We build 15 kV switchgear, and customers want a second cable per phase on panels that already have a T-connector on each bushing.
We need a screened, bolted rear T-connector that stacks behind the existing one; fitters install it with the circuit dead.

1. Rating: 8.7/15 (17.5) kV, 630 A, 50 Hz. It must pass 39 kV for 5 minutes, a 95 kV impulse, 10 pC at most at 15 kV, and 25 kA for one second.
2. Front: the existing connector's rubber socket tapers from 47 mm at its rear face to 39 mm at 50 mm depth. At 52 mm depth lies a flat lug palm, 35 mm wide, with an M12 stainless stud (class 70) standing 27 mm out of it. Its nut, washer and closing parts come off.
3. Rear: repeat that same interface, so that another connector can follow. The existing conductive cap moves over. It grips a 66 mm collar and snaps behind a central 26 mm head on a 24 mm neck, 2.3 mm proud of the rear face.
4. Cable: single-core, 240 mm² copper, 26 to 30 mm over its insulation. Our fitters carry DIN 46235 crimp dies. The cable may pull with 1,000 N along its length.
5. Room: at most 80 mm across, 270 mm from the top to the end of the cable entry, and 115 mm of added depth before the cap.
6. The outside must be safe to touch: 5,000 Ω at most to an earth lead with an M4 ring terminal.
7. Cable compartments are damp and sometimes flood: IP67.
8. One fitter installs it with hand tools and grease, and no push over 200 N. It must come apart and go back together.
9. Volume is 20,000 a year. Works cost, with all inner parts and the routine electrical test, should stay under €45.

## Design

## What the ratings and the cable ask

- **Current.** 630 A flows from the front lug to the new cable. At 25 kA the 240 mm² conductor sees 104 A/mm², so I keep every copper section that carries the full current above 240 mm². In a fault the cable then heats faster than these sections.
- **Voltage.** 95 kV must stand between live metal and an earthed skin that people touch, with no air in the field.
- **Prying.** The cable hangs 92 mm behind the front joint's face, so 1,000 N gives 92 N·m there.

## Getting current through a 41 mm cone

| Choice | Taken | Alternative | Why it loses |
|---|---|---|---|
| Contact | Rod bolted on the front stud | Sliding pin and spring fingers | Nothing is plugged in live, and the stud is already there; fingers only add cost |
| Body | Moulded rubber | Rigid cast shell | The rear socket must be soft and the cable entry must grip, so a shell needs two liners and more joints to keep free of air |
| Cable entry | Separate adapter | Leg bored to grip the cable | The edges of a 35 mm palm would scrape through the 24.5 mm sealing bore |
| Outer screen | 2.5 mm moulded layer | 0.05 mm sprayed coat | The same 100 Ω·cm compound gives about 22,000 Ω along the height |

The adapter also lets one body serve other cable sizes, which helps the €45 aim.

## Where 100 mm of head comes from

The rear palm face must lie 52 mm inside the rear face, and the palm is 8 mm thick. In front of it the head must cover half the leg, 35.25 mm; I allow 40 mm. That makes 100 mm from shoulder to rear face. The rod spans this 40 mm and the 52 mm of the front socket, so it is 92 mm long. Rod plus palm set the spacing, and stacked bodies meet face to face.

The leg builds up from a 38 mm chamber round the crimp barrel: 5 mm of inner screen, 8.75 mm of insulation and 2.5 mm of outer screen make 70.5 mm. The head is 71 mm.

## A rod that must be tightened from behind

The rod is 30 mm copper. Its M12 front thread replaces the old nut and engages 18 mm. The key has to come from the rear, where the next stud will sit, so that stud is a separate piece. A 12 mm key passes through the M16 thread: its socket measures 13.97 mm over the corners and the tapping drill is 14 mm. The stud then screws in and steps down to M12 for the 13 mm palm hole.

With a plain face, 60 N·m would press the front joint with 60 / (0.2 × 0.012) = 25 kN. A plain face, 29 mm outside and 13 mm inside, starts to lift at 109 N·m. Recessed to 21 mm, that face would lift at 25 kN × (14.5² + 10.5²) / (4 × 14.5) mm = 138 N·m, and at an estimated 100 N·m once settled. A fault asks for 110 N·m by my estimate, so the rod has a 34 mm foot, and its recess opens from 21 mm to 26 mm at the face. This ring, 33 mm outside, nearly fills the 35 mm palm. It lifts at 25 kN × (16.5² + 13²) / (4 × 16.5) mm = 167 N·m, and in proportion at 167 × 100 / 138 = 121 N·m once settled. The ring rubs 14.8 mm from the axis and the thread in effect at 6.3 mm, so at an estimated friction of 0.12 the same 25 kN takes 25 kN × (0.28 + 0.12 × (6.3 + 14.8)) mm = 70 N·m, and the rod is tightened to that. The recess is 7 mm deep, which also leaves more stud free to stretch. The new lug's palm has edges of only 0.5 mm radius, so that the next rod's foot finds a full seat.

The smallest contact area is the rod's rear face, 27.5 mm over 19 mm: 310 mm², or 2.0 A/mm². The lug's palm has about 260 mm² at its neck, or 2.4 A/mm². A nut at 50 N·m gives 21 kN, and a conical spring washer keeps it through heat cycles. The stud's collar sits 0.5 mm below the rod's face, so the load goes through copper.

## Keeping air out of the field

An inner screen touches the rod and surrounds the lug; a live metal cup in the plug covers the nut. Both take the rod's voltage, so the air inside them sees no field. The cone's tip is hollowed for the rod's foot, and the inner screen widens there to line the hollow. Along the plain part of the head, the field at the screen at 95 kV is 95 / (24.25 × ln(33/24.25)) = 12.7 kV/mm. The screen's rear and lower ends are rounded to 2.3 mm outside, because the field crowds there.

Cone and plug are 2 mm larger across than their sockets. The stretch drives out air and seals, without O-rings.

At the cable, a conductive stress cone sits on the end of the cable's own screen and flares away at 27°. The adapter round it has a 24.5 mm bore, 1.5 mm under the smallest core. A 30 mm core swells its 41.5 mm outside to √(41.5² + 30² − 24.5²) = 45 mm, 4 mm over the leg's bore. A step in its nose stops on the cut insulation, so the body can't drag it down the cable.

## Closing the rear

The cap earths the central head, while the stud behind it is live. The plug therefore holds two metal inserts with 11 mm of epoxy between them: 95 / 11 = 8.6 kV/mm on average. The inner one is a cup that passes over the nut and locks against it, 0.8 mm clear of the washer, so it takes no load off the contact. The outer one takes the key and the cap. Together they form a small capacitor, but it can't serve for a voltage test on the panel: the cap earths the outer insert and must stay on while the circuit is live.

## Materials and processes at 20,000 a year

| Piece | Material | Process | What it asks |
|---|---|---|---|
| Inner screen | Conductive EPDM | Injection on three cores | Straight-drawing bores |
| Insulation | Insulating EPDM | Injected over the inner screen | No parting line on the tapers |
| Outer screen | Conductive EPDM | Injected over the insulation | Earth tab on the parting plane |
| Stress cone | Conductive EPDM, 50 Shore A | Rubber mould | Rounded rim; pins meet short of the flare |
| Cable adapter | Insulating EPDM, 50 Shore A | Injected over the stress cone | Seamless sealing faces |
| Connecting rod | Copper ETP, tinned | Turned, tapped, broached | Tap run-out and chip room |
| Stud | Stainless steel 304 | Cold headed, threads rolled | Blanks at pitch diameter |
| Cable lug | Copper ETP, tinned | Forged, contact faces machined | 3° draft, radii |
| Threaded insert | Brass C360 | Turned | Thread relief, smooth round end |
| Drive insert | Aluminium 5052-H32 | Cold headed, groove rolled | Soft metal |
| Insulating plug | Cast epoxy | Pressure gelation round the inserts | The taper serves as draft |

Cost decides the headed stud and drive insert, and the forged lug: milled from a solid block, more than half the copper would be swarf. I buy the M12 nut (ISO 4032) and the conical washer (DIN 6796).

## From the mould to the panel

1. Mould inner screen, insulation and outer screen in turn; mould the adapter on its stress cone; cast the plug.
2. On site, strip the cable, push the adapter to its stop and crimp the lug.
3. Push both into the leg. A funnel leads the palm into its slot.
4. Tighten the rod on the front stud, then the stepped stud in the rod.
5. Slide the body over them; fit washer and nut. The palm bears on the socket's floor, so the nut draws the body home.
6. Screw in the plug, move the cap over, bolt on the earth lead and clamp the cable.

## Check against the brief

| Need | Verdict |
|---|---|
| 1 Voltage | To be tested at 39 kV and 95 kV, and at 15 kV for the 10 pC; I estimate 22 kV/mm at the inner screen's ends under impulse, which a field calculation must first compare with the rubber's strength |
| 1 Current | To be tested for heating; 2.4 A/mm² at most |
| 1 Fault | To be tested: an estimated 110 N·m against 121 N·m once the front joint has settled, a thin margin, and the rear joint isn't shown to hold; see below |
| 2 Front | Met: cone 41 to 49 mm over 50 mm, rod 52 mm beyond the shoulder |
| 3 Rear | Fit met: same socket, palm depth and stud; 66 mm collar, 26/24 mm head 2.3 mm proud. Strength missed if a further connector's cable hangs free: its 1,000 N at 192 mm adds 192 N·m to a front joint that lifts at 167 N·m, so that cable's clamp must carry the pull |
| 4 Cable size | Met: 1.5 to 5.5 mm of squeeze |
| 4 Pull | To be tested: 92 N·m against 167 N·m fresh and an estimated 121 N·m once settled; the crimp also needs a pull test |
| 5 Room | Met: 71 mm across, 242 mm high, 102.3 mm added behind the existing rear face; the earth tab reaches 6 mm forward of that face, below the front head |
| 6 Touch | Met by calculation: 100 Ω·cm × 24.2 cm / 5.3 cm² ≈ 450 Ω along the height, plus about 100 Ω in the tab |
| 7 IP67 | To be tested |
| 8 Tools | Met in layout: hexagon keys of 6, 12 and 14 mm and an 18 mm socket, at 70 N·m at most |
| 8 Push | To be tested; estimated at up to 130 N, greased |
| 8 Refit | Met in layout: cap, plug and nut come off, then the body slides off rearward; the force is to be tested |
| 9 Cost | Not costed: all parts and the routine electrical test must still be priced against the €45; headed, forged and moulded pieces and the shared body serve it |

The weakest spots are the two bolted joints in a fault. I estimate 110 N·m at 25 kA, even with the cable clamped close below the leg, against the settled front joint's 121 N·m. Both figures are estimates and only 10% apart, and the palm leaves no room for a much wider foot. The rear joint's smaller ring lifts at 21 kN × (13.75² + 9.5²) / (4 × 13.75) mm = 107 N·m even when fresh. The fault's moment at each joint and the settled preloads must be worked out before release. The clamp is compulsory and a short-circuit test must decide. Also, without its cap the drive insert floats at some kilovolts, so the connector must never be made live without cap and earth lead. The panel's cable door must be interlocked with its earthing switch, so that nobody can reach the connector until the cable is earthed.

design.py (build123d, millimetres) builds the pieces and their assembly, and ends with product, the parts list, where each made piece names the folder of its shop programs. Its other words: bodies: what moves as one, the first standing still; joins: how the copies of a body hold; joints: a tree, each at 0 in the pose drawn; after: joints that move first; stops: copies that meet at the end of a range; order: each copy with the way it comes from, and how far; show: about six seconds of the product at work; stands: false if it is held, hung or bolted down; mounted: what a wall, door or bench holds; comes_out: pulls right out; part_of: the larger machine; in_place: wound, tied or threaded where it sits; yearly: how many are made in a year; spec: the ratings, loads, sizes and flows of such a product; tools: tool points with their payload.

FILE: design.py
"""Screened bolted rear T-connector, 15 kV, 630 A, for a 240 mm2 cable.

The head lies along X with its cone toward -X, and the leg runs toward -Y.
The three bonded layers of the body have their origin where these axes cross.
"""
from math import radians, tan

from build123d import *


# Before it is made live, an earth lead is bolted to the tab, and the front connector's conductive cap moves over: it grips the
# rear collar, snaps on the drive insert and earths it; lead, cap and cable are fitted on site and not drawn

# Head
BODY_D, HEIGHT, SPACING = 71, 242, 100
AXIS_Z = BODY_D / 2
SHOULDER_X, FRONT_STEP_X, REAR_STEP_X = -40, -26, 42
REAR_X = SHOULDER_X + SPACING  # stacked bodies meet face to face, with no air between
FRONT_COLLAR_D, REAR_COLLAR_D = 68, 66
STEP_RUN, STEP_R, SHOULDER_R, CROTCH_R = 2, 1.5, 3, 2
LIP = 1  # the insulation covers the jacket's rear end
JACKET = 2.5  # wall of the outer screen

CONE_L, CONE_TIP_D, CONE_ROOT_D, TIP_R = 50, 41, 49, 1.5
TIP_X = SHOULDER_X - CONE_L
LEAD_IN = 1.5  # radius at the mouths of socket and leg, and at the cone's root
SQUEEZE, LIGHT_SQUEEZE = 2, 0.5  # each rubber seat is this much smaller across than what enters it

# Leg
LEG_D, TAPER_Y = 70.5, -112
MOUTH_Y = BODY_D / 2 - HEIGHT
MOUTH_D, LEG_BORE, MOUTH_R = 51, 41, 3
EYE, EYE_D = (-40, -149), 4.5  # ISO 273 clearance for the M4 screw of an earth lead
TAB_R, TAB_T, TAB_BLEND, TAB_ROOT = 6, 8, 1, [(-28, -118), (-28, -160)]
DATE_Y, DATE_D, DATE_HUB_D, DATE_LINE, DATE_DEPTH, MONTHS = -66, 10, 6, 0.6, 0.5, 12

# Inner screen, its liner in the cone, and the cuff where the outer screen lines the leg
SCREEN_HEAD_D, SCREEN_LEG_D, LINER_D = 48.5, 48, 33
SCREEN_R, SCREEN_BORE_R, SCREEN_BLEND = 2.3, 1, 4
SCREEN_FRONT_X, SCREEN_REAR_X, SCREEN_END_Y, NECK_X = -20, 17, -117, 7
FOOT_ROOM_D, FOOT_ROOM_X, FOOT_LINER_D, FOOT_LINER_X = 34.5, -87.5, 37.5, -86  # hollow for the rod's foot in the cone's tip
CHAMBER_D, CHAMBER_Y, SLOT_FRONT_Y, SLOT_REAR_Y, PALM_PLAY = 38, -54, -20, -28, 2
SEAT_Y, CUFF_Y = -105, -180

# Cable adapter for 26 to 30 mm over the cable's insulation, which swells it to 1.4 to 4 mm over the leg's bore
ADAPTER_L, ADAPTER_D, ADAPTER_BORE, ADAPTER_NOSE_R = SEAT_Y - MOUTH_Y - LEAD_IN, LEG_BORE + LIGHT_SQUEEZE, 24.5, 2.5
STOP_D, STOP_T = 19.5, 5
SKIRT_D, SKIRT_L, ENTRY_Z, ENTRY_R = 32, 10, 18, 5
STRESS_L, STRESS_RIM_D, STRESS_RIM_R, STRESS_BAND, FLARE_Z, FLARE_R = 44, 37.5, 1, 27, 35, 3

# Lug M12 with the DIN 46235 crimp barrel for 240 mm2
PALM_W, PALM_T, PALM_HOLE, PALM_R, FORGE_DRAFT = 35, 8, 13, 0.5, 3
PALM_CHAMFER, RUN_OUT = 1.5, 2
PALM_NECK_Y, PALM_ROOT_W, PALM_ROOT_Y, PALM_BLEND = -32, 22, -55, 20
BARREL_D, BARREL_BORE, BARREL_DEPTH, BARREL_CHAMFER = 29, 21.5, 52, 1
DOME_Y, LUG_END_Y = -50, -102

# Stepped stud M16/M12 and connecting rod, ISO 261 coarse threads
M12, M12_PITCH, M12_BLANK, M12_DRILL, M12_POINT = 12, 1.75, 10.9, 10.2, 9.5
M16, M16_PITCH, M16_BLANK, M16_DRILL, M16_POINT = 16, 2, 14.7, 14, 13
STUD_IN, STUD_OUT, STUD_NECK = 28.5, 35, 7
KEY_PLAY = 0.1  # of each socket over its ISO 2936 hexagon key
COLLAR_D, COLLAR_T, STUD_KEY, STUD_KEY_DEPTH = 18.5, 3, 6 + KEY_PLAY, 8
ROD_D, ROD_L, ROD_CHAMFER, ROD_LEAD_D, ROD_LEAD_L = 30, SPACING - PALM_T, 0.5, 27.5, 4
ROD_KEY, ROD_KEY_DEPTH, ROD_PILOT = 12 + KEY_PLAY, 18, 12.3
ROD_FOOT_D, ROD_FOOT_L = 34, 4
ROD_RECESS_D, ROD_MOUTH_D, ROD_RECESS_DEPTH = 21, 26, 7
ROD_SEAT_D, ROD_SEAT_DEPTH, ROD_RELIEF_D, ROD_RELIEF_DEPTH = 19, 3.5, 16.4, 9
ROD_M16_DEPTH, ROD_M12_DEPTH, TAP_ROOM = 32, 30, 4
ROD_KEY_Z = ROD_L - ROD_M16_DEPTH - TAP_ROOM
DRILL_ANGLE = 140

# Nut ISO 4032 M12 and conical spring washer DIN 6796
WASHER_D, WASHER_BORE, WASHER_T = 29, 13, 3
NUT_AF, NUT_H = 18, 10.8
NUT_X = PALM_T + WASHER_T

# Insulating plug and its inserts
CUP_D, CUP_L, CUP_R, CUP_BORE, CUP_DEPTH = 29, 26.5, 8, 23, 10
CUP_THREAD_L, CUP_RELIEF_D, CUP_RELIEF_W = 12, 12.5, 3
CUP_FLOOR = CUP_DEPTH + CUP_THREAD_L + CUP_RELIEF_W
BARRIER = 11  # epoxy between the two inserts
DRIVE_D, DRIVE_L, DRIVE_R, DRIVE_KEY, DRIVE_KEY_DEPTH = 32, 9, 3, 14 + KEY_PLAY, 10
SNAP_D, SNAP_H, SNAP_LEAD, SNAP_NECK_D, SNAP_NECK_W = 26, 4, 1, 24, 2
DRIVE_Z = CUP_L + BARRIER
PLUG_X, PLUG_L, PLUG_R = NUT_X + NUT_H - CUP_DEPTH, DRIVE_Z + DRIVE_L, 1
TURNS = 14  # until plug and nut are both off the stud


def outline(*corners, plane=Plane.XY):
    """A closed section; a corner's third number is its radius."""
    with BuildSketch(plane) as section:
        Polygon(*[corner[:2] for corner in corners], align=None)
        for u, v, radius in (corner for corner in corners if len(corner) == 3):
            fillet(section.vertices().sort_by_distance((u, v, 0))[0], radius)
    return section.sketch


def drill_point(d):
    return d / 2 / tan(radians(DRILL_ANGLE / 2))


def cone_r(x):
    """Radius of the plug, or of the next connector's cone, where it lies in the socket."""
    return (CONE_TIP_D + (CONE_ROOT_D - CONE_TIP_D) * (x - SPACING - TIP_X) / CONE_L) / 2


def socket_r(x):
    return cone_r(x) - SQUEEZE / 2


def jacket_skin():
    """The outer screen's outside, with its earth tab and date wheel."""
    head, front, rear, leg = BODY_D / 2, FRONT_COLLAR_D / 2, REAR_COLLAR_D / 2, LEG_D / 2
    with BuildPart() as skin:
        revolve(outline((SHOULDER_X, 0), (REAR_X - LIP, 0), (REAR_X - LIP, rear), (REAR_STEP_X + STEP_RUN, rear, STEP_R),
                        (REAR_STEP_X, head, STEP_R), (FRONT_STEP_X, head, STEP_R), (FRONT_STEP_X - STEP_RUN, front, 2 * STEP_R),
                        (SHOULDER_X, front, SHOULDER_R)), Axis.X)
        revolve(outline((0, 0), (0, MOUTH_Y), (MOUTH_D / 2, MOUTH_Y, MOUTH_R), (leg, TAPER_Y), (leg, 0)), Axis.Y)
        fillet(skin.edges().filter_by(GeomType.BSPLINE), CROTCH_R)
        with BuildSketch():
            with BuildLine():
                CenterArc(EYE, TAB_R, 0, 360)
                Line(*TAB_ROOT)
            make_hull()
            with Locations(EYE):
                Circle(EYE_D / 2, mode=Mode.SUBTRACT)
        extrude(amount=TAB_T / 2, both=True)
        fillet(skin.edges(Select.NEW), TAB_BLEND)
        with BuildSketch(Plane((0, DATE_Y, leg - DATE_DEPTH))):
            Circle(DATE_D / 2)
            Circle(DATE_D / 2 - DATE_LINE, mode=Mode.SUBTRACT)
            with PolarLocations(DATE_HUB_D / 2, MONTHS):
                Rectangle((DATE_D - DATE_HUB_D - DATE_LINE) / 2, DATE_LINE, align=(Align.MIN, Align.CENTER))
        extrude(amount=2 * DATE_DEPTH, mode=Mode.SUBTRACT)
    return skin.part


def jacket_room():
    """The inside of the outer screen, down to the cuff."""
    head, front, rear, leg = (d / 2 - JACKET for d in (BODY_D, FRONT_COLLAR_D, REAR_COLLAR_D, LEG_D))
    cuff = leg - (LEG_D - MOUTH_D) / 2 * (CUFF_Y - TAPER_Y) / (MOUTH_Y - TAPER_Y)
    with BuildPart() as room:
        revolve(outline((SHOULDER_X, 0), (REAR_X - LIP, 0), (REAR_X - LIP, rear), (REAR_STEP_X + 1, rear), (REAR_STEP_X - STEP_RUN, head),
                        (FRONT_STEP_X + STEP_RUN, head, SHOULDER_R), (FRONT_STEP_X - 1, front, 2 * SHOULDER_R), (SHOULDER_X, rear)), Axis.X)
        revolve(outline((0, 0), (0, CUFF_Y), (cuff, CUFF_Y, 3), (leg, TAPER_Y), (leg, 0)), Axis.Y)
        fillet(room.edges().filter_by(GeomType.BSPLINE), CROTCH_R)
    return room.part


def screen_skin():
    """The inner screen's outside; the leg narrows with the funnel, and so keeps clear of the socket's taper."""
    head, leg, liner, foot = SCREEN_HEAD_D / 2, SCREEN_LEG_D / 2, LINER_D / 2, FOOT_LINER_D / 2
    with BuildPart() as skin:
        revolve(outline((0, 0), (SCREEN_END_Y, 0), (SCREEN_END_Y, leg, SCREEN_R), (0, leg), plane=Plane.YZ), Axis.Y)
        for side in (1, -1):
            split(bisect_by=Plane((side * NECK_X, 0, 0), z_dir=(side * CHAMBER_Y, NECK_X - leg, 0)))
        fillet(skin.edges().filter_by(GeomType.ELLIPSE), SCREEN_BLEND)
        revolve(outline((TIP_X, 0), (SCREEN_REAR_X, 0), (SCREEN_REAR_X, head, SCREEN_R), (SCREEN_FRONT_X, head, SCREEN_BLEND),
                        (SCREEN_FRONT_X, liner, SCREEN_R), (FOOT_LINER_X + foot - liner, liner), (FOOT_LINER_X, foot, SCREEN_R),
                        (TIP_X, foot)), Axis.X)
    return skin.part


def rod_bore(d=ROD_D - LIGHT_SQUEEZE, foot_d=FOOT_ROOM_D):
    """It widens in the cone's tip, where the rod's foot lies."""
    with BuildPart() as bore:
        revolve(outline((TIP_X, 0), (0, 0), (0, d / 2), (FOOT_ROOM_X + (foot_d - d) / 2, d / 2), (FOOT_ROOM_X, foot_d / 2),
                        (TIP_X, foot_d / 2)), Axis.X)
    return bore.part


def socket_bore():
    """The palm bears on its floor, so the nut draws the body home."""
    with BuildPart() as bore:
        revolve(outline((0, 0), (REAR_X, 0), (REAR_X, socket_r(REAR_X)), (0, socket_r(0))), Axis.X)
    return bore.part


def leg_bore():
    """The barrel's chamber, which narrows as a funnel to the palm's slot, and the adapter's seat."""
    chamber, slot = CHAMBER_D / 2, PALM_T + PALM_PLAY
    with BuildPart() as bore:
        revolve(outline((0, 0), (0, MOUTH_Y), (LEG_BORE / 2, MOUTH_Y), (LEG_BORE / 2, SEAT_Y), (chamber, SEAT_Y), (chamber, 0)), Axis.Y)
        funnel = outline((0, 0), (0, SLOT_FRONT_Y), (-LEG_BORE / 2, CHAMBER_Y), (-LEG_BORE, MOUTH_Y),
                         (LEG_BORE, MOUTH_Y), (LEG_BORE / 2, CHAMBER_Y), (slot, SLOT_REAR_Y), (slot, 0))
        extrude(funnel, LEG_BORE, both=True, mode=Mode.INTERSECT)
    return bore.part


def make_outer_screen():
    with BuildPart() as screen:
        add(jacket_skin())
        add([jacket_room(), leg_bore()], mode=Mode.SUBTRACT)
        fillet(screen.faces().sort_by(Axis.Y)[0].inner_wires()[0].edges(), LEAD_IN)
    return screen.part


def make_inner_screen():
    """Its ends curve away from their bores: no live edge lies on a greased joint, and the rod has a lead-in."""
    with BuildPart() as screen:
        add(screen_skin())
        add([rod_bore(), socket_bore(), leg_bore()], mode=Mode.SUBTRACT)
        along, down = screen.faces().sort_by(Axis.X).filter_by(Axis.X), screen.faces().sort_by(Axis.Y)
        fillet([end.inner_wires()[0].edge() for end in (along[0], along[-1], down[0])], SCREEN_BORE_R)
    return screen.part


def cone_and_lip():
    """What stands out of the jacket at the head's two ends; the cone's root fills the lead-in of the socket in front."""
    root, rear = CONE_ROOT_D / 2, REAR_COLLAR_D / 2
    with BuildPart() as ends:
        revolve(outline((TIP_X, 0), (FRONT_STEP_X, 0), (SHOULDER_X, root + 2 * LEAD_IN), (SHOULDER_X, root, LEAD_IN),
                        (TIP_X, CONE_TIP_D / 2, TIP_R)), Axis.X)
        revolve(outline((REAR_X - LIP, 0), (REAR_X, 0), (REAR_X, rear, LIP / 2), (REAR_X - LIP, rear)), Axis.X)
    return ends.part


def make_insulation():
    with BuildPart() as insulation:
        add([jacket_room(), cone_and_lip()])
        add([rod_bore(LINER_D, FOOT_LINER_D), socket_bore(), leg_bore()], mode=Mode.SUBTRACT)
        fillet(insulation.faces().sort_by(Axis.X)[-1].inner_wires()[0].edges(), LEAD_IN)
        add(make_inner_screen(), mode=Mode.SUBTRACT)
    return insulation.part


def make_stress_cone():
    """Its skirt laps the taped cable and leads the core in; the cable's screen ends midway along its seat.

    It then leaves the bore on a tangent arc, steeply enough for the insulating rubber to fill the wedge.
    """
    outer, rim, bore, skirt = ADAPTER_D / 2, STRESS_RIM_D / 2, ADAPTER_BORE / 2, SKIRT_D / 2
    with BuildPart() as cone:
        revolve(outline((skirt, 0, LEAD_IN), (outer, 0, 1), (outer, STRESS_BAND), (rim, STRESS_BAND, 1), (rim, STRESS_L, STRESS_RIM_R),
                        (rim - 2 * STRESS_RIM_R, STRESS_L, STRESS_RIM_R), (bore, FLARE_Z, FLARE_R), (bore, ENTRY_Z, ENTRY_R),
                        (skirt, SKIRT_L, ENTRY_R), plane=Plane.XZ))
    return cone.part


def make_cable_adapter():
    """The step in its nose stops on the cut end of the cable's insulation, so the body can't drag it down the cable.

    Seated, it ends level with the lead-in of the leg's mouth, where a finger can hold it and the eye can check it.
    """
    outer, bore, stop, step = ADAPTER_D / 2, ADAPTER_BORE / 2, STOP_D / 2, ADAPTER_L - STOP_T
    with BuildPart() as adapter:
        revolve(outline((bore, STRESS_BAND), (outer, STRESS_BAND), (outer, ADAPTER_L, ADAPTER_NOSE_R), (stop, ADAPTER_L),
                        (stop, step), (bore, step), plane=Plane.XZ))
        add(make_stress_cone(), mode=Mode.SUBTRACT)
    return adapter.part


def lug_solid():
    """Palm and barrel before they are drilled; the dies part in the palm's lower face."""
    with BuildPart() as lug:
        with BuildSketch():
            with BuildLine():
                eye = CenterArc((0, 0), PALM_W / 2, 0, 180)
                Polyline(eye @ 1, (-PALM_W / 2, PALM_NECK_Y), (-PALM_ROOT_W / 2, PALM_ROOT_Y),
                         (PALM_ROOT_W / 2, PALM_ROOT_Y), (PALM_W / 2, PALM_NECK_Y), eye @ 0)
            make_face()
            fillet(vertices().group_by(Axis.Y)[1], PALM_BLEND)
        extrude(amount=PALM_T, taper=FORGE_DRAFT)
        fillet(lug.edges().group_by(Axis.Z)[-1].sort_by(Axis.Y)[1:], PALM_R)
        with BuildSketch():
            with BuildLine():
                dome = CenterArc((0, DOME_Y), BARREL_D / 2, 0, 90)
                Polyline(dome @ 1, (0, LUG_END_Y), (BARREL_D / 2, LUG_END_Y), dome @ 0)
            make_face()
        revolve(axis=Axis.Y)
    return lug.part


def make_cable_lug():
    """A chamfer round the palm's tip, which runs out at both sides, leads it up the funnel."""
    bore, floor, tip = BARREL_BORE / 2, LUG_END_Y + BARREL_DEPTH, PALM_W / 2 - PALM_CHAMFER + RUN_OUT
    with BuildPart() as lug:
        add(lug_solid())
        Hole(PALM_HOLE / 2)
        revolve(outline((tip - RUN_OUT, 0), (tip, 0), (tip, RUN_OUT), plane=Plane.XZ), revolution_arc=180, mode=Mode.SUBTRACT)
        with PolarLocations(tip, 2):
            Cone(RUN_OUT, 0, RUN_OUT, align=(Align.CENTER, Align.CENTER, Align.MIN), mode=Mode.SUBTRACT)
        revolve(outline((0, LUG_END_Y), (bore + BARREL_CHAMFER, LUG_END_Y), (bore, LUG_END_Y + BARREL_CHAMFER), (bore, floor),
                        (0, floor + drill_point(BARREL_BORE))), Axis.Y, mode=Mode.SUBTRACT)
    return lug.part


def make_connecting_rod():
    """It replaces the front connector's nut: M12 at z = 0, where a wide foot is recessed to a ring against prying.

    The key reaches its socket through the M16 before the stud goes in; the taper at that end leads it into the cone.
    """
    outer, foot, seat, relief = ROD_D / 2, ROD_FOOT_D / 2, ROD_L - ROD_SEAT_DEPTH, ROD_L - ROD_RELIEF_DEPTH
    outside = [(foot - ROD_CHAMFER, 0), (foot, ROD_CHAMFER), (foot, ROD_FOOT_L), (outer, ROD_FOOT_L + foot - outer),
               (outer, ROD_L - ROD_LEAD_L), (ROD_LEAD_D / 2, ROD_L)]
    rear = [(ROD_SEAT_D / 2, ROD_L), (ROD_SEAT_D / 2, seat), (ROD_RELIEF_D / 2, seat), (ROD_RELIEF_D / 2, relief), (M16 / 2, relief),
            (M16 / 2, ROD_L - ROD_M16_DEPTH), (M16_DRILL / 2, ROD_L - ROD_M16_DEPTH), (M16_DRILL / 2, ROD_KEY_Z)]
    front = [(ROD_PILOT / 2, ROD_KEY_Z - drill_point(M16_DRILL - ROD_PILOT)), (ROD_PILOT / 2, ROD_M12_DEPTH), (M12 / 2, ROD_M12_DEPTH),
             (M12 / 2, ROD_RECESS_DEPTH + ROD_CHAMFER), (M12 / 2 + ROD_CHAMFER, ROD_RECESS_DEPTH),
             (ROD_RECESS_D / 2, ROD_RECESS_DEPTH), (ROD_MOUTH_D / 2, 0)]
    with BuildPart() as rod:
        revolve(outline(*outside, *rear, *front, plane=Plane.XZ))
        with BuildSketch(Plane.XY.offset(ROD_KEY_Z)):
            RegularPolygon(ROD_KEY / 2, 6, major_radius=False)
        extrude(amount=-ROD_KEY_DEPTH, mode=Mode.SUBTRACT)
    return rod.part


def stud_section(big, small):
    """Half the stud, with these radii over its two threads; z = 0 is the rod's contact face."""
    collar, top = COLLAR_D / 2, COLLAR_T - ROD_SEAT_DEPTH
    foot, tip, neck, shank = M16_POINT / 2, M12_POINT / 2, M16_BLANK / 2, M12_BLANK / 2
    return [(0, -STUD_IN), (foot, -STUD_IN), (big, big - foot - STUD_IN), (big, -STUD_NECK), (neck, -STUD_NECK),
            (neck, -ROD_SEAT_DEPTH), (collar, -ROD_SEAT_DEPTH), (collar, top), (M12 / 2, top), (shank, top + 1),
            (shank, STUD_NECK), (small, STUD_NECK), (small, STUD_OUT - small + tip), (tip, STUD_OUT), (0, STUD_OUT)]


def make_stud():
    with BuildPart() as stud:
        revolve(outline(*stud_section(M16 / 2, M12 / 2), plane=Plane.XZ))
        with BuildSketch(Plane.XY.offset(STUD_OUT)):
            RegularPolygon(STUD_KEY / 2, 6, major_radius=False)
        extrude(amount=-STUD_KEY_DEPTH, mode=Mode.SUBTRACT)
    return stud.part


def make_conical_washer():
    # 3.95 high when free; drawn pressed flat
    with BuildPart() as washer:
        with BuildSketch():
            Circle(WASHER_D / 2)
            Circle(WASHER_BORE / 2, mode=Mode.SUBTRACT)
        extrude(amount=WASHER_T)
    return washer.part


def make_nut():
    with BuildPart() as nut:
        with BuildSketch():
            RegularPolygon(NUT_AF / 2, 6, major_radius=False)
            Circle(M12 / 2, mode=Mode.SUBTRACT)
        extrude(amount=NUT_H)
    return nut.part


def cup_skin():
    """The threaded insert's outside: smooth and round where the field is high, knurled where the inner screen shelters it."""
    with BuildPart() as skin:
        revolve(outline((0, 0), (CUP_D / 2, 0), (CUP_D / 2, CUP_L, CUP_R), (0, CUP_L), plane=Plane.XZ))
    return skin.part


def make_threaded_insert():
    """A cup that screws on the stud and locks against the nut, clear of the washer; its closed end keeps the field off the air inside."""
    with BuildPart() as cup:
        add(cup_skin())
        Hole(CUP_BORE / 2, CUP_DEPTH)
        Hole(M12 / 2, CUP_FLOOR)
        with BuildSketch(Plane.XY.offset(CUP_FLOOR)):
            Circle(CUP_RELIEF_D / 2)
        extrude(amount=-CUP_RELIEF_W, mode=Mode.SUBTRACT)
    return cup.part


def drive_skin():
    foot, neck, head = DRIVE_D / 2, SNAP_NECK_D / 2, SNAP_D / 2
    catch, top = DRIVE_L + SNAP_NECK_W, DRIVE_L + SNAP_H
    with BuildPart() as skin:
        revolve(outline((0, 0), (foot, 0, DRIVE_R), (foot, DRIVE_L), (neck, DRIVE_L), (neck, catch), (head, catch),
                        (head, top - SNAP_LEAD), (head - SNAP_LEAD, top), (0, top), plane=Plane.XZ))
    return skin.part


def make_drive_insert():
    """Takes the key that turns the plug, and is the capacitive test point; its head stands proud of the body, and the cap snaps behind it."""
    with BuildPart() as drive:
        add(drive_skin())
        with BuildSketch(Plane.XY.offset(DRIVE_L + SNAP_H)):
            RegularPolygon(DRIVE_KEY / 2, 6, major_radius=False)
        extrude(amount=-DRIVE_KEY_DEPTH, mode=Mode.SUBTRACT)
    return drive.part


def make_insulating_plug():
    with BuildPart() as plug:
        revolve(outline((0, 0), (cone_r(PLUG_X), 0, PLUG_R), (cone_r(PLUG_X + PLUG_L), PLUG_L, PLUG_R), (0, PLUG_L), plane=Plane.XZ))
        add([cup_skin(), Pos(Z=DRIVE_Z) * drive_skin()], mode=Mode.SUBTRACT)
    return plug.part


def in_head(x):
    """Puts a piece's Z axis on the head's axis, pointing to the rear."""
    return Location((x, 0, AXIS_Z), (0, 90, 0))


if __name__ == "__main__":
    body = Location((0, 0, AXIS_Z))
    in_leg = Location((0, SEAT_Y - ADAPTER_L, AXIS_Z), (-90, 0, 0))
    assembly = Compound(children=[
        body * make_outer_screen(),  # Outer screen-1
        body * make_insulation(),  # Insulation-1
        body * make_inner_screen(),  # Inner screen-1
        in_leg * make_stress_cone(),  # Stress cone-1
        in_leg * make_cable_adapter(),  # Cable adapter-1
        in_head(0) * make_cable_lug(),  # Cable lug-1
        in_head(-ROD_L) * make_connecting_rod(),  # Connecting rod-1
        in_head(0) * make_stud(),  # Stud-1
        in_head(PALM_T) * make_conical_washer(),  # Conical washer-1
        in_head(NUT_X) * make_nut(),  # Nut-1
        in_head(PLUG_X) * make_insulating_plug(),  # Insulating plug-1
        in_head(PLUG_X) * make_threaded_insert(),  # Threaded insert-1
        in_head(PLUG_X + DRIVE_Z) * make_drive_insert(),  # Drive insert-1
    ])

FRONT, REAR, CABLE = [-1, 0, 0], [1, 0, 0], [0, -1, 0]
CONDUCTIVE, INSULATING = "conductive, carbon-filled, 100 ohm cm at most", "insulating, clay-filled, 1e15 ohm cm at least"
product = {
    "name": "Screened bolted rear T-connector, 15 kV, 630 A",
    "yearly": 20000,
    "part_of": "medium-voltage switchgear cable connection",
    "stands": False,
    "mounted": ["Connecting rod-1"],  # screwed on the front connector's stud at 70 Nm
    "pieces": {
        # Both screens and the stress cone are conductive EPDM, as their compound says
        "Outer screen": {"folder": "outer_screen", "material": "rubber EPDM", "compound": f"{CONDUCTIVE}, 80 Shore A", "finish": "#3b4e57 rubber"},
        "Inner screen": {"folder": "inner_screen", "material": "rubber EPDM", "compound": f"{CONDUCTIVE}, 80 Shore A", "finish": "black rubber"},
        "Insulation": {"folder": "insulation", "material": "rubber EPDM", "compound": f"{INSULATING}, 65 Shore A", "finish": "#7f9aaa rubber"},
        # The adapter's two rubbers are soft, so that it goes on the largest cable by hand
        "Stress cone": {"folder": "stress_cone", "material": "rubber EPDM", "compound": f"{CONDUCTIVE}, 50 Shore A", "finish": "black rubber"},
        "Cable adapter": {"folder": "cable_adapter", "material": "rubber EPDM", "compound": f"{INSULATING}, 50 Shore A", "finish": "#7f9aaa rubber"},
        "Cable lug": {"folder": "cable_lug", "material": "copper ETP", "finish": "tin"},
        "Connecting rod": {"folder": "connecting_rod", "material": "copper ETP", "finish": "tin", "threads": [
            {"male": False, "d": M12, "pitch": M12_PITCH, "from": [0, 0, ROD_RECESS_DEPTH], "to": [0, 0, ROD_M12_DEPTH]},
            {"male": False, "d": M16, "pitch": M16_PITCH, "from": [0, 0, ROD_L - ROD_RELIEF_DEPTH], "to": [0, 0, ROD_L - ROD_M16_DEPTH]}]},
        # Cold worked to class A2-70
        "Stud": {"folder": "stud", "material": "stainless steel 304", "finish": "stainless steel", "threads": [
            {"male": True, "d": M16, "pitch": M16_PITCH, "from": [0, 0, -STUD_NECK], "to": [0, 0, -STUD_IN]},
            {"male": True, "d": M12, "pitch": M12_PITCH, "from": [0, 0, STUD_NECK], "to": [0, 0, STUD_OUT]}]},
        "Insulating plug": {"folder": "insulating_plug", "material": "cast epoxy", "finish": "#55707e plastic"},
        "Threaded insert": {"folder": "threaded_insert", "material": "brass C360", "finish": "brass", "threads": [
            {"male": False, "d": M12, "pitch": M12_PITCH, "from": [0, 0, CUP_DEPTH], "to": [0, 0, CUP_DEPTH + CUP_THREAD_L]}]},
        "Drive insert": {"folder": "drive_insert", "material": "aluminium 5052-H32", "finish": "aluminium"},
        "Conical washer": {"bought": "DIN 6796 conical spring washer M12", "material": "stainless spring steel 301",
                           "finish": "stainless steel", "grams": 12},
        "Nut": {"bought": "ISO4032 M12", "finish": "stainless steel"},
    },
    "bodies": {"connector": ["Outer screen-1"], "nut": ["Nut-1"], "plug": ["Insulating plug-1", "Threaded insert-1", "Drive insert-1"]},
    "joins": [
        ["Insulation-1", "Inner screen-1", "overmould"],
        ["Outer screen-1", "Insulation-1", "overmould"],
        ["Cable adapter-1", "Stress cone-1", "overmould"],
        ["Insulating plug-1", "Threaded insert-1", "overmould"],
        ["Insulating plug-1", "Drive insert-1", "overmould"],
        # Greased rubber stretched over what is pushed in by hand
        ["Cable adapter-1", "Insulation-1", "press"],
        ["Connecting rod-1", "Inner screen-1", "press"],
    ],
    "joints": [{"name": "plug", "type": "screw", "on": "connector", "moves": "plug", "at": [STUD_OUT, 0, AXIS_Z], "axis": REAR,
                "pitch": M12_PITCH, "range": [0, 360 * TURNS], "comes_out": True},
               {"name": "nut", "type": "screw", "on": "connector", "moves": "nut", "at": [NUT_X, 0, AXIS_Z], "axis": REAR,
                "pitch": M12_PITCH, "range": [0, 360 * TURNS], "comes_out": True, "after": {"plug": 360 * TURNS}}],
    "stops": [{"joint": "plug", "at": 0, "between": ["Threaded insert-1", "Nut-1"]},
              {"joint": "nut", "at": 0, "between": ["Nut-1", "Conical washer-1"]}],
    "order": [
        {"group": "adapter", "steps": [{"put": ["Stress cone-1"]}, {"put": ["Cable adapter-1"], "in_place": "poured"}]},
        {"group": "body", "steps": [{"put": ["Inner screen-1"]},
                                    {"put": ["Insulation-1"], "in_place": "poured"},
                                    {"put": ["Outer screen-1"], "in_place": "poured"},
                                    # On site, lug and adapter go in together on the cable
                                    {"put": ["Cable lug-1"], "from": CABLE, "travel": HEIGHT},
                                    {"put": ["@adapter"], "from": CABLE, "travel": 110}]},
        {"group": "plug", "steps": [{"put": ["Threaded insert-1", "Drive insert-1"]},
                                    {"put": ["Insulating plug-1"], "in_place": "poured"}]},
        # The rod is tightened on the front connector before the stud covers its key socket
        {"put": ["Connecting rod-1"]},
        {"put": ["Stud-1"], "from": REAR, "travel": 40},
        {"put": ["@body"], "from": REAR, "travel": STUD_OUT + SPACING},
        {"put": ["Conical washer-1"], "from": REAR, "travel": REAR_X},
        {"put": ["Nut-1"], "from": REAR, "travel": REAR_X},
        {"put": ["@plug"], "from": REAR, "travel": REAR_X},
    ],
    "show": [{"move": {"plug": 360 * TURNS}, "seconds": 3}, {"move": {"plug": 0}, "seconds": 3}],
    "spec": {
        "size": [ROD_L + PLUG_X + PLUG_L + SNAP_H, HEIGHT, BODY_D],
        "mates": [["Cable lug-1", "lug M12"], ["Stud-1", "stud M12"], ["Connecting rod-1", "M12"],
                  ["Insulation-1", "stacking taper 41/49 male", [SHOULDER_X, 0, AXIS_Z], FRONT],
                  ["Insulation-1", "stacking taper 41/49 female", [REAR_X, 0, AXIS_Z], REAR],
                  ["Outer screen-1", "seat 66 for the conductive end cap", [REAR_STEP_X + STEP_RUN, 0, AXIS_Z], REAR],
                  ["Drive insert-1", "snap head 26/24 for the conductive end cap", [PLUG_X + PLUG_L, 0, AXIS_Z], REAR],
                  ["Cable adapter-1", "cable insulation 26 to 30", [0, SEAT_Y - STOP_T, AXIS_Z], CABLE],
                  ["Outer screen-1", "earth lead eye", [*EYE, AXIS_Z + TAB_T / 2], [0, 0, 1]]],
        # Cap and plug come off before the nut
        "swap": {"pull": REAR, "grip": "Outer screen-1", "release": "nut", "live": False, "tools": True},
        "loads": [{"joint": "plug", "newton_metres": 30}, {"joint": "nut", "newton_metres": 50},
                  {"on": "Cable lug-1", "newtons": 1000, "way": CABLE, "at": [0, LUG_END_Y, AXIS_Z]}],
        "volts": 15000, "amps": 630, "hz": 50, "ka": 25, "bil_kv": 95, "watts_lost": 5, "cooling": "AN", "ip": 67, "grams": 2000,
    },
}
